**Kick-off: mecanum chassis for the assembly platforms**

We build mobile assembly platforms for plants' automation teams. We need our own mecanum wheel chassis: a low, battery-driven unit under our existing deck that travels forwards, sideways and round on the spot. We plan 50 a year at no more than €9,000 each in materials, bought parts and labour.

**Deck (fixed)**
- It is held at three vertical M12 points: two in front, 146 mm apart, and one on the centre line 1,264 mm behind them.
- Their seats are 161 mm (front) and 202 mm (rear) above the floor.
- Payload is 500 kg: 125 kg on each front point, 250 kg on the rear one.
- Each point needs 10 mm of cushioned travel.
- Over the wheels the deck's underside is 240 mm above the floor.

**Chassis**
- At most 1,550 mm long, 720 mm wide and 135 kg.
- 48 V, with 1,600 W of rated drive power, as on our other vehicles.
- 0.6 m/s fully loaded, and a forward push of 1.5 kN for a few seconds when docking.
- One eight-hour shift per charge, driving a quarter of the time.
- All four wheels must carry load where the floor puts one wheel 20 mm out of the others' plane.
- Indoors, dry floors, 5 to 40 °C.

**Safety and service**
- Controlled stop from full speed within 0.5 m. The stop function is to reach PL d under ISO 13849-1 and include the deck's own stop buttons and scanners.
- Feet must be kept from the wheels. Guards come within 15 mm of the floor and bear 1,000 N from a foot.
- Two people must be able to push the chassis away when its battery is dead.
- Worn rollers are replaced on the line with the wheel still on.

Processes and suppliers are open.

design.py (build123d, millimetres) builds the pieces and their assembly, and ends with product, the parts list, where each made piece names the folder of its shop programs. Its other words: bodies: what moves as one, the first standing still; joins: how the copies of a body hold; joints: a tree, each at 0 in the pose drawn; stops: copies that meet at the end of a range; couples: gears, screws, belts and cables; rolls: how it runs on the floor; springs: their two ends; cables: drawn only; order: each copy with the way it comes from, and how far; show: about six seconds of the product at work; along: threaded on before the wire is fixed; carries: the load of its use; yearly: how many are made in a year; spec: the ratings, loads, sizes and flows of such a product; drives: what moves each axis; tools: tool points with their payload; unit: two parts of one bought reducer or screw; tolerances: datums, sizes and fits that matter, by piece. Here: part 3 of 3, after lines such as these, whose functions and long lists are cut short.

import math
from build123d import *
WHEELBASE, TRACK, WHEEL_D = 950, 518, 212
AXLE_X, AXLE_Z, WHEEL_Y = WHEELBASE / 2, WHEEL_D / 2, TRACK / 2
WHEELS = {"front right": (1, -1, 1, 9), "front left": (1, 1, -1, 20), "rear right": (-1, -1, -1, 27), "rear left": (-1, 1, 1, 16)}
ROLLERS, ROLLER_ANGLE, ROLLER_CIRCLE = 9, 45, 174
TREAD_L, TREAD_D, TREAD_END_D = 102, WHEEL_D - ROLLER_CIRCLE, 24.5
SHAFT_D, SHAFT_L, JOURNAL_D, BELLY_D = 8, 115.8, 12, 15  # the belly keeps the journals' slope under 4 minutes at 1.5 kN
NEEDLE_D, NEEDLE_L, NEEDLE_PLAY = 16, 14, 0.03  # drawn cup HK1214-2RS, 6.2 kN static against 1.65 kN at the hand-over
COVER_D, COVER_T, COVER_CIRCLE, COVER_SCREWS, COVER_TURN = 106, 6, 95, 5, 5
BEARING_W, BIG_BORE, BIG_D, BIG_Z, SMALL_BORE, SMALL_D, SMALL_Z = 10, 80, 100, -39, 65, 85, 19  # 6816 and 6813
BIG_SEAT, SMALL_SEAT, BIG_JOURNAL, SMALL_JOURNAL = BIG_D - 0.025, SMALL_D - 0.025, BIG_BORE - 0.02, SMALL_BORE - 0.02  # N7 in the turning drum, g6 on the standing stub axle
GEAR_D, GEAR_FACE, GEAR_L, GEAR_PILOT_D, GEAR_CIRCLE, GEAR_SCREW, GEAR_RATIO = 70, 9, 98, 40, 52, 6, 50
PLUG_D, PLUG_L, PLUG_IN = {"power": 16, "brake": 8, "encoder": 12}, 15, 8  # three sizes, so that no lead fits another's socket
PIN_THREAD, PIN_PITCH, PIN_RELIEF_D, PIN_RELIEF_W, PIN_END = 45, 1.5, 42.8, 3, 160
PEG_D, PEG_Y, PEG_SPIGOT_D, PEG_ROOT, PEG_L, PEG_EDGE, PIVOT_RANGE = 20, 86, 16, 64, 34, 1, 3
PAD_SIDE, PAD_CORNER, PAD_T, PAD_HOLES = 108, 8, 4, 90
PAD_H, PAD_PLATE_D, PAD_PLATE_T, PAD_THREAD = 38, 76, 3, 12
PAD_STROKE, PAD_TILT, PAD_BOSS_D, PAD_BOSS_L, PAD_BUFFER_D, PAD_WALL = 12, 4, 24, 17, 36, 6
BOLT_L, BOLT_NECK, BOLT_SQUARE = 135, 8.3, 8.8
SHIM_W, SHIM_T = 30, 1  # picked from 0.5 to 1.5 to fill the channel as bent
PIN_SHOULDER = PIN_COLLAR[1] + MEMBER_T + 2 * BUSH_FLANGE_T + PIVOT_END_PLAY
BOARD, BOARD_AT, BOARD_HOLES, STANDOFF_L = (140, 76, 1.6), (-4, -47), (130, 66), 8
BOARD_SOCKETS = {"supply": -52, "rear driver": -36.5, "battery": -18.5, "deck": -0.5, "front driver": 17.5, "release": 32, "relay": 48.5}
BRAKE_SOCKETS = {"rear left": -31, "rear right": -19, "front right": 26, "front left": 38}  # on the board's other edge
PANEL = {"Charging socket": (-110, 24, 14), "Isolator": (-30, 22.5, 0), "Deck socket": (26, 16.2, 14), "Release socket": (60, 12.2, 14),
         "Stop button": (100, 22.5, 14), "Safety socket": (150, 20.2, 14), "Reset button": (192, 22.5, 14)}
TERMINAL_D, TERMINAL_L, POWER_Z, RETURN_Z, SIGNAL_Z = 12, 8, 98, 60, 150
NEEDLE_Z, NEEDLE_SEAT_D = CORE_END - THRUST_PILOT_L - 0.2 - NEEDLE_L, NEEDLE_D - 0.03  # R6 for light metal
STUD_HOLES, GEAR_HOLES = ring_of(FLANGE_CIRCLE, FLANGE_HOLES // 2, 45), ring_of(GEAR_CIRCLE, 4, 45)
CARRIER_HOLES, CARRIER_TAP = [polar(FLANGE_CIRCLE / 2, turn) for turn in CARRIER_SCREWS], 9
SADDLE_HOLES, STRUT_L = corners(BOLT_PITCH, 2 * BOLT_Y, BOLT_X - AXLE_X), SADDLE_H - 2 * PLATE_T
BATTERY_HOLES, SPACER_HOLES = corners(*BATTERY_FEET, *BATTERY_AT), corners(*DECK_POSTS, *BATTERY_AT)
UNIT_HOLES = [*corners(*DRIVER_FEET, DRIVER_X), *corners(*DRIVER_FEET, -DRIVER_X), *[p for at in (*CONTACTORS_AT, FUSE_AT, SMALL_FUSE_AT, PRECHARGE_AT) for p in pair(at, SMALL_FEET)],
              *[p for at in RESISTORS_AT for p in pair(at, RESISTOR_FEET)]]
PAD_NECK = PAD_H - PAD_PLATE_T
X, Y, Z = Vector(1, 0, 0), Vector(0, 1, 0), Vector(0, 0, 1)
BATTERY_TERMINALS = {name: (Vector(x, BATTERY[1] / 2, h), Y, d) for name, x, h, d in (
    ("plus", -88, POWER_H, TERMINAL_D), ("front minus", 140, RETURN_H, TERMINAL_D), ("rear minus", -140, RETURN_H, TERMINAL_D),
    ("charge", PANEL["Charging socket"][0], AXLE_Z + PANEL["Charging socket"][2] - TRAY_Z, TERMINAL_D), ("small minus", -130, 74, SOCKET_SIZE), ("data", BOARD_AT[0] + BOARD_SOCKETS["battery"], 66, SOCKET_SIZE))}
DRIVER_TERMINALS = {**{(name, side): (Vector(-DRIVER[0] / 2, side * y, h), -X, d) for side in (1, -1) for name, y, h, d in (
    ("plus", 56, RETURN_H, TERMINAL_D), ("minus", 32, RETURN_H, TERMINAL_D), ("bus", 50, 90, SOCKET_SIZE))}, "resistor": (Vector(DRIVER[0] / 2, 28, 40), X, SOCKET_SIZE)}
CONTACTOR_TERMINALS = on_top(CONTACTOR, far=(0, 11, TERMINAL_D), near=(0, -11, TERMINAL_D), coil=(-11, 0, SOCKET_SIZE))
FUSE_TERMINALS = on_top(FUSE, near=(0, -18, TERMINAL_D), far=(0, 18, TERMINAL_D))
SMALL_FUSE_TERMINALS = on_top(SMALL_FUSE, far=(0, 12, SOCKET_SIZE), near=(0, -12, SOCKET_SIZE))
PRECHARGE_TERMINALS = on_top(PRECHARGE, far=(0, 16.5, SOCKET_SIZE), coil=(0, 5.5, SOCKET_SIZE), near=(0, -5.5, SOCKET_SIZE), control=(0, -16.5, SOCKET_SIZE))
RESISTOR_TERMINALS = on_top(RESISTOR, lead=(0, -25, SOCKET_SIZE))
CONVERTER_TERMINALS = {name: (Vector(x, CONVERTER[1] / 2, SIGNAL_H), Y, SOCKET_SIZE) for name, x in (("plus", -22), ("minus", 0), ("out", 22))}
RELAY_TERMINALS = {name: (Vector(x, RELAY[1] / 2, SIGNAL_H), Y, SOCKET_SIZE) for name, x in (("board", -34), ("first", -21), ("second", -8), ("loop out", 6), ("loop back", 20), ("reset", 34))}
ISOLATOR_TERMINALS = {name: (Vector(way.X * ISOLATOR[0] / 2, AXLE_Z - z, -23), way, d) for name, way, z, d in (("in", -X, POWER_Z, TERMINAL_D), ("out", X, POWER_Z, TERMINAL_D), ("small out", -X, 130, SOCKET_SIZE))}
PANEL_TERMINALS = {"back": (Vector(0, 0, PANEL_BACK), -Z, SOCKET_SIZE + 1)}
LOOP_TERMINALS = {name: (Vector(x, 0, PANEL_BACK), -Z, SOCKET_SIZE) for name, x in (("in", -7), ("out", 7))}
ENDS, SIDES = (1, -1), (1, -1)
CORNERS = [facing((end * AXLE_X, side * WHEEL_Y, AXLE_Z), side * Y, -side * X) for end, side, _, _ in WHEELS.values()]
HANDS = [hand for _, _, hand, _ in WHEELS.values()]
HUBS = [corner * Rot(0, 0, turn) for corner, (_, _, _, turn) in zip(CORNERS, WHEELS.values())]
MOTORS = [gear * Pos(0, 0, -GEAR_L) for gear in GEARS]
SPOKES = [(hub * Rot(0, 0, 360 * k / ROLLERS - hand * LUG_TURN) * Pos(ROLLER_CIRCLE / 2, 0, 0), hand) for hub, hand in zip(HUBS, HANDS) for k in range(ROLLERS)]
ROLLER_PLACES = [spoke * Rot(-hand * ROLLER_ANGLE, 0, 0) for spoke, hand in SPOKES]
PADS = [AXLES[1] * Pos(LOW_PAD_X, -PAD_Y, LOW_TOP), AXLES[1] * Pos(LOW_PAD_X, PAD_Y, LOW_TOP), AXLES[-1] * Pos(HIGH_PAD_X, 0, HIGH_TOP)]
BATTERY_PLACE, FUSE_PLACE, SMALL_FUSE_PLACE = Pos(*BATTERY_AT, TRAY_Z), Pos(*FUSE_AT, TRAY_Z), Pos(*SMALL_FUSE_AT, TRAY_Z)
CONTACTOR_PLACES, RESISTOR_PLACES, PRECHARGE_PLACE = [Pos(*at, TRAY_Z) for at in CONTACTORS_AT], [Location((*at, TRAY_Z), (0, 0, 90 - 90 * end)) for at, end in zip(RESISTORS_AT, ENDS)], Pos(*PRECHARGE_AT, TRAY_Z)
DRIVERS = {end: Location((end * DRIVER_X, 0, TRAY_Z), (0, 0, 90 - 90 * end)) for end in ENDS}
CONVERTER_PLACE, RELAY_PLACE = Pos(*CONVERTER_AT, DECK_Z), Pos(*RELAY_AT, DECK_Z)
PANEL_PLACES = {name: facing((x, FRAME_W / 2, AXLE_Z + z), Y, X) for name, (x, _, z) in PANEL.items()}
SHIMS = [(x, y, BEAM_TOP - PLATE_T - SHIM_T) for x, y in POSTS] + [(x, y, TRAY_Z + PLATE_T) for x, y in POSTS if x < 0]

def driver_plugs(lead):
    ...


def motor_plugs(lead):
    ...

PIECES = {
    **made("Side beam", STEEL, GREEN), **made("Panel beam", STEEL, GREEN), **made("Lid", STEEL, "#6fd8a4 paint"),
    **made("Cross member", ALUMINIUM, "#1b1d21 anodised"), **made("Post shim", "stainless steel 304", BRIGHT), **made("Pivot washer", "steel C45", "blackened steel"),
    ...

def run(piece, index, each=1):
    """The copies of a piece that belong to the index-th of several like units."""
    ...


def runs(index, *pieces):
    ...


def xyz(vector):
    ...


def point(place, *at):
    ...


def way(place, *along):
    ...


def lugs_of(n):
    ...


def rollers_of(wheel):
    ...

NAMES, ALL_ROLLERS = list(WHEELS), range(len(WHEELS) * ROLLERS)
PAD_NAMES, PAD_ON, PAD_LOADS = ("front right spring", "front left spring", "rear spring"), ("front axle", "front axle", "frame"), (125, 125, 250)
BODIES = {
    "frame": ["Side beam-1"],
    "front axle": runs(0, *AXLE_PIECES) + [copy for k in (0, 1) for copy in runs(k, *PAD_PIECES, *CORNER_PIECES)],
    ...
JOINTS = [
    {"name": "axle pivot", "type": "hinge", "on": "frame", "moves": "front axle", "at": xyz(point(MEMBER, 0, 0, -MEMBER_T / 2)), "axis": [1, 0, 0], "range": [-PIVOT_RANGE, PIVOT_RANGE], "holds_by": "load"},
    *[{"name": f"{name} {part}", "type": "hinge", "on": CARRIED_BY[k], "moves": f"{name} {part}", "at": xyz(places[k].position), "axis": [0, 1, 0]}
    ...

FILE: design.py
JOINS = [
    # MIG; the seams of the flanges and the pin's tail are ground flush, and no bead is drawn
    *[[copy, "Axle tube-1", "weld"] for copy in runs(0, "Pivot pin", ("Stop peg", 2), ("Axle flange", 2), ("Low bracket", 2))],
    *[[copy, "Rear axle tube-1", "weld"] for copy in runs(0, "Cable pipe", "Saddle", "High bracket") + run("Axle flange", 1, 2)],
    *[[copy, "Saddle-1", "weld"] for copy in runs(0, "Cable pipe", ("Saddle strut", 4))],
    *[[copy, "Lid-1", "weld"] for copy in run("Lid pin", 0, 4)],  # stud welded
    *[[copy, ("Panel beam-1", "Side beam-1")[k % 2], "glue"] for k, copy in enumerate(run("Lid magnet", 0, 4))],
    *[["Lid-1", copy, "magnet"] for copy in run("Lid magnet", 0, 4)],
    *[[copy, "Cross member-1", "press"] for copy in runs(0, ("Pivot bush", 2), ("Stop sleeve", 2))],
    *[[copy, f"Hub drum-{k + 1}", "press"] for k in range(4) for copy in runs(k, "Large bearing outer ring", "Small bearing outer ring", "Lip seal", ("Dowel", 2))],  # the bearings with medium retaining compound
    *[[f"Snap ring-{k + 1}", f"Hub drum-{k + 1}", "snap"] for k in range(4)],
    ["Cable grommet-1", "Pivot pin-1", "press"], ["Cable grommet-2", "Cable pipe-1", "press"],
    *[[f"Roller tread-{n + 1}", f"Roller core-{n + 1}", "overmould"] for n in ALL_ROLLERS],
    *[[copy, f"Roller core-{n + 1}", "press"] for n in ALL_ROLLERS for copy in runs(n, ("Needle bearing", 2), ("Thrust washer", 2))],
    *[[copy, f"Roller shaft-{n + 1}", "glue"] for n in ALL_ROLLERS for copy in run("Thrust race", n, 2)],  # retaining compound
    *[[copy, beam, "press"] for k, beam in enumerate(("Side beam-1", "Panel beam-1")) for copy in run("Tray nut", k, 4)],
    *[[copy, "Tray-1", "press"] for copy in run("Battery nut", 0, 4)],
    *[[copy, "Electronics plate-1", "press"] for copy in run("Board standoff", 0, 4)],
]


# ---- Cables
def rounded(d, *spots):
    """Places and ways along straight runs between the spots, bent round each of them."""
    spots = [Vector(spot) for spot in spots]
    ways = [(b - a).normalized() for a, b in zip(spots, spots[1:])]
    through = [(spots[0], ways[0])]
    for spot, before, after in zip(spots[1:], ways, ways[1:]):
        lead = 3.3 * d * math.tan(math.radians(before.get_angle(after)) / 2)
        through += [(spot - before * lead, before), (spot + after * lead, after)]
    return [*through, (spots[-1], ways[-1])]


def cable(d, finish, *spots):
    """What lies inside the front axle moves with it."""
    return {"d": d, "finish": f"{finish} plastic", "through": [["front axle" if at.X > AXLE_X - PIN_SHOULDER else "frame", xyz(at), xyz(along)] for at, along in rounded(d, *spots)]}


def tip(place, terminal):
    return point(place, terminal[0] + terminal[1] * TERMINAL_L)


# Each lead of a wheel: diameter, colour, y and z of its lane in the pin's bore, the x at which it joins that, and the corners of its service loop in the tube (x away from the beams, y toward the wheel, z up).
# The leads are drawn into the empty tube first. The loops let their plugs reach out past the flange, where the wheel module is plugged on and off
LEADS = {"power": (8, "orange", (5.5, 0), 12, ((38, 56, 0), (-7, 48, 45), (-59, 57, 3), (-10, 73, -50), (39, 58, -18))),
         "brake": (4, "grey", (4, 9), -8, ((-25, 49, 0), (-11, 14, 28), (54, 44, 31), (34, 87, 28), (-1, 78, 32), (3, 39, 6))),
         "encoder": (5, "green", (4, -9.5), -1, ((0, 29, 0), (-9, 26, -50), (-6, 88, -60), (25, 101, -40), (24, 63, -7)))}
BRAKE_RISER, BRAKE_RUN, BRAKE_PITCH = 287, -107, 6


def drive_cables(k):
    """From the motor's plugs round their loops and out through the pivot pin or the rear pipe: power and encoder to the driver, the brake along the right beam to the board."""
    end, side = WHEELS[NAMES[k]][:2]

    def spot(x, y, z):
        return Vector(end * (AXLE_X + x), side * y, AXLE_Z + z)

    def onward(lead, y, z):
        if lead == "brake":
            x, run_y, socket = end * (BRAKE_RISER - side * BRAKE_PITCH / 2), BRAKE_RUN + side * BRAKE_PITCH / 2, BOARD_AT[0] + BRAKE_SOCKETS[NAMES[k]]
            return (x, side * y, AXLE_Z + z), (x, side * y, SIGNAL_Z), (x, run_y, SIGNAL_Z), (socket, run_y, SIGNAL_Z), (socket, BOARD_AT[1] - BOARD[1] / 2, SIGNAL_Z)
        plug = point(driver_plugs(lead)[k], 0, 0, PLUG_L)
        return spot(-PIN_END - 14, y, z), plug + X * end * 8, plug

    for lead, (d, colour, lane, entry, loop) in LEADS.items():
        yield cable(d, colour, point(motor_plugs(lead)[k], 0, 0, PLUG_L), *[spot(*at) for at in loop], spot(entry, *lane), *onward(lead, *lane))


def tray_cables():
    battery, converter, relay, fuse, small_fuse, isolator, precharge, upstream, downstream, stop, safety = ({name: tip(place, terminal) for name, terminal in terminals.items()} for place, terminals in (
        (BATTERY_PLACE, BATTERY_TERMINALS), (CONVERTER_PLACE, CONVERTER_TERMINALS), (RELAY_PLACE, RELAY_TERMINALS), (FUSE_PLACE, FUSE_TERMINALS), (SMALL_FUSE_PLACE, SMALL_FUSE_TERMINALS),
        (PANEL_PLACES["Isolator"], ISOLATOR_TERMINALS), (PRECHARGE_PLACE, PRECHARGE_TERMINALS), (CONTACTOR_PLACES[0], CONTACTOR_TERMINALS), (CONTACTOR_PLACES[1], CONTACTOR_TERMINALS),
        (PANEL_PLACES["Stop button"], LOOP_TERMINALS), (PANEL_PLACES["Safety socket"], LOOP_TERMINALS)))
    front, rear = ({name: tip(DRIVERS[end], DRIVER_TERMINALS[name, end]) for name in ("plus", "minus", "bus")} for end in ENDS)
    panel = {name: tip(place, PANEL_TERMINALS["back"]) for name, place in PANEL_PLACES.items()}
    board = {name: Vector(BOARD_AT[0] + x, BOARD_AT[1] + BOARD[1] / 2, SIGNAL_Z) for name, x in BOARD_SOCKETS.items()}

    high, along_web = isolator["small out"].Z, 122

    def lug(stud, out):
        return stud - Z * TERMINAL_L / 2 + out * TERMINAL_D / 2

    def elbow(a, b):
        return a, (a.X, b.Y, a.Z), b

    def loop(a, b, y):
        return a, (a.X, y, a.Z), (b.X, y, b.Z), b

    def bridge(a, b):
        return a, a + Z * 14, b + Z * 14, b

    def over(a, z):
        return a.X, a.Y, z

    def to_resistor(end, place):
        a, b = tip(DRIVERS[end], DRIVER_TERMINALS["resistor"]), tip(place, RESISTOR_TERMINALS["lead"])
        return a, over(b, a.Z), b

    def offset(a, b, along, lead):
        return a, a + along * lead, b - along * lead, b

    return [
        cable(7, "red", *elbow(battery["plus"], lug(fuse["near"], X))),
        cable(7, "red", *offset(lug(fuse["far"], X), isolator["in"], X, 22)),
        cable(7, "red", *elbow(lug(upstream["far"], Y), isolator["out"])),
        cable(7, "red", lug(upstream["near"], X), lug(downstream["near"], -X)),
        cable(7, "red", *offset(lug(downstream["far"], X), front["plus"], X, 22)),
        cable(7, "red", lug(downstream["far"], Y), lug(downstream["far"], Y) + Y * 20, (downstream["far"].X - 18, along_web, RETURN_Z + 16), (60, along_web, RETURN_Z), (-166, along_web, RETURN_Z), rear["plus"] + X * 22, rear["plus"]),
        cable(7, "black", *elbow(battery["front minus"], front["minus"])),
        cable(7, "black", *elbow(battery["rear minus"], rear["minus"])),
        cable(7, "grey", battery["charge"], panel["Charging socket"]),
        *[cable(d, colour, *bridge(precharge[name], upstream[name])) for name, d, colour in (("far", 3, "red"), ("near", 3, "red"), ("coil", 4, "grey"))],
        *[cable(4, "white", *to_resistor(end, place)) for end, place in zip(ENDS, RESISTOR_PLACES)],
        cable(3, "red", isolator["small out"], isolator["small out"] - X * 12, (isolator["small out"].X - 12, small_fuse["far"].Y, high), over(small_fuse["far"], high), small_fuse["far"]),
        cable(3, "red", small_fuse["near"], over(small_fuse["near"], high + 4), (converter["plus"].X, small_fuse["near"].Y, high + 4), converter["plus"] + Y * 19, converter["plus"]),
        cable(3, "black", *loop(battery["small minus"], converter["minus"], 24)),
        cable(4, "grey", *loop(converter["out"], board["supply"], 22)),
        cable(4, "violet", *loop(board["battery"], battery["data"], 22)),
        cable(5, "grey", *loop(board["relay"], relay["board"], 18)),
        cable(5, "violet", *offset(board["deck"], panel["Deck socket"], Y, 26)),
        cable(4, "grey", *offset(board["release"], panel["Release socket"], Y, 26)),
        cable(5, "violet", board["rear driver"], (board["rear driver"].X, rear["bus"].Y, SIGNAL_Z), (-160, rear["bus"].Y, SIGNAL_Z), rear["bus"] + X * 16, rear["bus"]),
        cable(5, "violet", board["front driver"], board["front driver"] + Y * 16, (board["front driver"].X, front["bus"].Y, SIGNAL_Z + 8), (168, front["bus"].Y, SIGNAL_Z + 8), front["bus"] - X * 14, front["bus"]),
        cable(5, "yellow", *offset(relay["loop out"], stop["in"], Y, 22)),
        cable(5, "yellow", *loop(stop["out"], safety["in"], stop["out"].Y - 18)),
        cable(5, "yellow", *offset(relay["loop back"], safety["out"], Y, 22)),
        cable(4, "blue", *offset(relay["reset"], panel["Reset button"], Y, 16)),
        cable(4, "grey", relay["first"], relay["first"] + Y * 16, (80, precharge["control"].Y, high), precharge["control"] + Z * 20, precharge["control"]),
        cable(4, "grey", relay["second"], relay["second"] + Y * 12, downstream["coil"] + Z * 16, downstream["coil"]),
    ]


# ---- Order of assembly
def put(names, come, travel):
    return {"put": [names] if isinstance(names, str) else names, "from": xyz(come), "travel": travel}


def first(*names):
    return {"put": list(names)}


def group(name, steps, come, travel):
    return [{"group": name, "steps": steps}, put(f"@{name}", come, travel)]


def into_neck(piece, k, holes, along):
    """Screws, washers and nuts that go in sideways between flange and tube, and then along the axis."""
    return [{"put": [copy], "path": [xyz(way(CORNERS[k]) * along), xyz(way(CORNERS[k], x, y, 0) * 0.6)]} for copy, (x, y) in zip(run(piece, k, len(holes)), holes)]


def roller_steps(n):
    """Each roller is a closed cartridge, and each lug is screwed tight as soon as it is on the drum."""
    axis, out, (outer, inner) = way(ROLLER_PLACES[n]), way(HUBS[n // ROLLERS]), lugs_of(n)

    def from_both_ends(piece, travel):
        return [put(copy, axis * end, travel) for copy, end in zip(run(piece, n, 2), ENDS)]

    steps = [first(*run("Roller core", n)), put(run("Roller tread", n), axis, TREAD_L), put(run("Roller shaft", n), axis, SHAFT_L),
             *from_both_ends("Needle bearing", 30), *from_both_ends("Thrust washer", 15), *from_both_ends("Thrust race", 10)]
    return [put(inner, -out, 30), put(run("Inner lug screw", n), -out, 35),
            {"group": f"roller set {n + 1}", "steps": steps}, {"put": [f"@roller set {n + 1}"], "path": [xyz(axis * 7), xyz(way(SPOKES[n][0], 60, 0, 0))]},
            {"put": [outer], "path": [xyz(axis * 7), xyz(way(SPOKES[n][0], 40, 0, 0) + out * 20)]}, put(run("Outer lug screw", n), out, 35)]


def module_steps(k):
    out, name = way(CORNERS[k]), NAMES[k]
    wheel = [first(*run("Hub drum", k)), put(runs(k, "Small bearing outer ring", "Small bearing inner ring"), -out, 85), put(run("Snap ring", k), -out, 75),
             put(runs(k, "Large bearing outer ring", "Large bearing inner ring"), -out, 30), put(run("Lip seal", k), -out, 20), put(run("Dowel", k, 2), out, 15),
             *[step for n in rollers_of(k) for step in roller_steps(n)]]
    motor = [first(*runs(k, "Motor stator", "Motor rotor", "Brake magnet", "Brake disc", "Encoder head", "Encoder disc")), put(run("Motor key", k), way(MOTORS[k], 1, 0, 0), 10)]
    gear = [first(*runs(k, "Gearbox housing", "Gearbox input", "Gearbox output")), *group(f"{name} motor", motor, -out, 40), put(run("Motor screw", k, 4), -out, 20)]
    module = [first(*run("Stub axle", k)), put(run("O-ring", k), -out, 15), put(run("Flange screw", k, 4), out, 35), *group(f"{name} gearmotor", gear, -out, 125), *group(f"{name} hub", wheel, out, 100),
              put(run("Bearing cap", k), out, 25), put(run("Gearbox screw", k, 4), out, 45), put(run("Hub cover", k), out, 35), put(runs(k, ("Cover screw", COVER_SCREWS), "Centre screw"), out, 25),
              put(runs(k, "Motor plug", "Brake plug", "Encoder plug"), -out, 12)]
    guard = [first(*run("Guard carrier", k)), put(run("Guard bar", k, 2), out, 10), put(run("Bar screw", k, 2), -out, 35)]
    return [*group(f"{name} guard", guard, -Z, 80), *into_neck("Carrier screw", k, CARRIER_HOLES, 21),
            *group(f"{name} module", module, out, 200), *into_neck("Flange washer", k, STUD_HOLES, -20), *into_neck("Flange nut", k, STUD_HOLES, -14),
            put(run("Guard rail", k), out, 15), put(run("Rail screw", k, 2), out, 25)]


def pad_steps(k):
    return [put(runs(k, "Air spring base", "Air spring bellows", "Air spring plate"), Z, 30), put(run("Pad screw", k, 4), Z, 25), put(run("Pad washer", k, 4), -Z, 15), put(run("Pad nut", k, 4), -Z, 15)]


def axle_steps(k, name, tube, brackets, pads, more=()):
    out = X * ENDS[k]
    weldment = [*tube, *[put(f"Axle flange-{n + 1}", way(CORNERS[n]), 15) for n in (2 * k, 2 * k + 1)], *[put(bracket, out, 50) for bracket in brackets]]
    steps = [{"group": f"{name} weldment", "steps": weldment}, first(f"@{name} weldment"), *module_steps(2 * k), *module_steps(2 * k + 1), *[step for pad in pads for step in pad_steps(pad)],
             *more, put(run("Cable grommet", k), -out, 15)]
    return group(f"{name} axle unit", steps, out, 130)


def beam_steps(k, beam, more=()):
    steps = [first(beam), put(run("Tray nut", k, 4), Z, 10), put([f"Lid magnet-{n - k}" for n in (2, 4)], Z, 10), *more]
    return group(beam[:-2].lower(), steps, Y * (2 * k - 1), 60)


DECK_STEPS = [first("Electronics plate-1"), put(run("Board standoff", 0, 4), -Z, 12), put(["Converter-1", "Safety relay-1", "Controller board-1"], Z, 20), put(run("Module screw", 0, 4), -Z, 12), put(run("Board screw", 0, 4), Z, 10)]
PANEL_STEPS = [put([f"{name}-1" for name in PIECES if name.rpartition(" ")[0] in PANEL], Y, 25), put([f"{name}-1" for name in PANEL], -Y, 20)]
FRONT_TUBE_STEPS = [first("Axle tube-1"), put("Pivot pin-1", -X, 150), put(run("Stop peg", 0, 2), -X, 15)]
REAR_TUBE_STEPS = [first("Rear axle tube-1"), put("Cable pipe-1", X, 15), *group("saddle", [first("Saddle-1"), *[put(f"Saddle strut-{k + 1}", -Y * math.copysign(1, y), 30) for k, (_, y) in enumerate(SADDLE_HOLES)]], X, 120)]
PIVOT_STEPS = [*group("cross member", [first("Cross member-1"), put(["Pivot bush-1", *run("Stop sleeve", 0, 2)], X, 35), put("Pivot bush-2", -X, 35)], -X, 95), put("Pivot washer-1", -X, 25), put("Pivot nut-1", -X, 20)]

ORDER = [
    first("Tray-1"), put(run("Battery nut", 0, 4), -Z, 10), put("Battery-1", Z, 40), put(run("Battery screw", 0, 4), Z, 15),
    put(runs(0, ("Servo driver", 2), ("Brake resistor", 2), ("Contactor", 2), "Precharge relay", "Main fuse", "Control fuse", ("Spacer", 4)), Z, 125), put(run("Unit screw", 0, len(UNIT_HOLES + SPACER_HOLES)), -Z, 15),
    *group("electronics", DECK_STEPS, Z, 30), put(run("Plate screw", 0, 4), Z, 15),
    *beam_steps(0, "Side beam-1"), *beam_steps(1, "Panel beam-1", PANEL_STEPS), put(run("Tray screw", 0, 8), -Z, 15),
    *axle_steps(0, "front", FRONT_TUBE_STEPS, run("Low bracket", 0, 2), (0, 1), PIVOT_STEPS), *axle_steps(1, "rear", REAR_TUBE_STEPS, ["High bracket-1"], (2,)),
    *[put(run("Post shim", k), Y * -math.copysign(1, y), SHIM_W + 5) for k, (_, y, _) in enumerate(SHIMS)], put(run("Beam bolt", 0, 8), Z, BOLT_L + 5), put(run("Beam nut", 0, 8), -Z, 20),
    *[put(run("Power plug", k, 2) + run("Signal plug", k, 2), X * end, 12) for k, end in enumerate(ENDS)],
    *group("lid", [first("Lid-1"), put(run("Lid pin", 0, 4), -Z, 10)], Z, 20),
]
SIDEWAYS = {**{f"{name} wheel": 180 * hand for name, hand in zip(NAMES, HANDS)}, **{f"roller {n + 1}": 720 for n in ALL_ROLLERS}}

product = {
    "name": "Mecanum drive chassis",
    "yearly": 50,
    "pieces": PIECES,
    "bodies": BODIES,
    "joins": JOINS,
    "tolerances": {"Hub drum": {"features": [{"at": [d / 2, 0, z + BEARING_W / 2], "size": "JS7"} for d, z in ((BIG_SEAT, BIG_Z), (SMALL_SEAT, SMALL_Z))]},
                   "Roller core": {"features": [{"at": [NEEDLE_SEAT_D / 2, 0, end * (NEEDLE_Z + NEEDLE_L / 2)], "size": "H6"} for end in ENDS]}},
    "joints": JOINTS,
    "stops": [{"joint": "axle pivot", "at": side * PIVOT_RANGE, "between": ["Stop peg-1", "Stop sleeve-1"]} for side in SIDES]
    + [{"joint": f"{name}.slide", "at": -PAD_STROKE / 2, "between": runs(k, "Air spring plate", "Air spring base")} for k, name in enumerate(PAD_NAMES)],
    "springs": [{"copy": f"Air spring bellows-{k + 1}", "from": [PAD_ON[k], xyz(point(PADS[k], 0, 0, PAD_T))], "to": [name, xyz(point(PADS[k], 0, 0, PAD_NECK))]} for k, name in enumerate(PAD_NAMES)],
    "couples": [{"follows": f"{name} rotor", "drive": f"{name} wheel", "ratio": GEAR_RATIO, "between": runs(k, "Gearbox input", "Gearbox output"), "unit": True} for k, name in enumerate(NAMES)],
    # 1.27 N m x 50 x 0.9 = 57 N m; 3000 rpm / 50 = 60 rpm, or 0.67 m/s. Rolling with the full load takes 5 N m; the drivers cut the current back when a winding reaches 100 C
    "drives": [{"joint": f"{name} wheel", "by": runs(k, "Motor stator", "Motor rotor"), "rated": 57, "peak": 114, "speed": 360, "brake": True} for k, name in enumerate(NAMES)],
    "rolls": {"along": [1, 0, 0], "wheels": [[f"{name} wheel", *run("Roller tread", k, ROLLERS)] for k, name in enumerate(NAMES)]},
    "tools": [{"on": f"Air spring plate-{k + 1}", "at": xyz(point(PADS[k], 0, 0, PAD_H)), "payload_kg": kg} for k, kg in enumerate(PAD_LOADS)],
    "carries": [{"on": [f"Air spring plate-{k + 1}"], "newtons": round(9.81 * kg)} for k, kg in enumerate(PAD_LOADS)],
    # Rails:
    #   48 V drive rail, 40 A rated and 80 A peak: battery plus, 60 A main fuse, isolator, contactors 1 and 2 in series, both drivers; 10 mm2 red, each driver's return 10 mm2 black.
    #     The precharge relay lies across contactor 1 (1.5 mm2 red): it fills the drivers' links with 2.5 A at most, and only then closes that contactor.
    #     From 57 V each driver's chopper burns up to 830 W in its brake resistor (two cores, white).
    #   48 V, 2 A, behind the isolator: control fuse, converter (1.5 mm2 red and black). 54.6 V, 10 A: charging socket to the battery's charge port (two cores, grey).
    #   24 V, 4 A, from the converter: the controller board (two cores, grey), and through it the safety relay, the contactor coils, the drivers' logic and the deck socket.
    #   24 V brake rail, 1.5 A: two delayed contacts of the safety relay in series, back to the board (five cores, grey), its brake switch, and its four brake sockets.
    #     To push a dead chassis, a hold-to-run box with a 24 V battery of its own is plugged into the release socket (two cores, grey), and feeds this rail alone through a diode.
    # Each wheel, through the pivot pin or the rear pipe: from its end's driver the motor (three phases and screen, 10 A, 20 A peak, orange) and the encoder (5 V, A, B, index and the winding's PT1000, green);
    #   from the board the brake (two cores, 24 V 0.4 A, grey).
    # CAN with 24 V (four cores, violet) runs from the board to both drivers, the battery's protection board and the deck socket; the drivers terminate it.
    # The leads to board, battery, relay, converter and panel end in keyed plugs, and the heavy ones in ring lugs; they are drawn as the cables' ends
    # Stop loop, two channels (yellow): safety relay, stop button, safety socket, safety relay. The deck's own stop buttons, at hand height on all sides, and its scanners close the loop
    #   at the safety socket, and without them the chassis can't start; the button in the beam is for service. The reset button (blue), or the deck's, arms the relay once the board is ready.
    # When the loop opens, the board ramps the wheels down at 1.5 m/s2, which takes 0.45 s. After 0.5 s, whatever it does, the relay drops both contactors (coil and mirror contact, grey) and cuts the brake rail.
    "cables": [c for k in range(len(NAMES)) for c in drive_cables(k)] + tray_cables(),
    "order": ORDER,
    "show": [{"move": {"roll": 500}, "seconds": 2},
             {"move": {f"{name}.slide": -PAD_STROKE / 3 for name in PAD_NAMES}, "seconds": 0.6},
             {"move": SIDEWAYS, "seconds": 1.5},
             {"move": {f"{name}.slide": 0 for name in PAD_NAMES}, "seconds": 0.6},
             {"move": {"roll": 0}, "seconds": 1.5}],
    "spec": {"grams": 120000, "volts": 48, "watts": 1600, "size": [1382, 646, WHEEL_D], "mates": [["Air spring plate-1", "M12"]]},
}
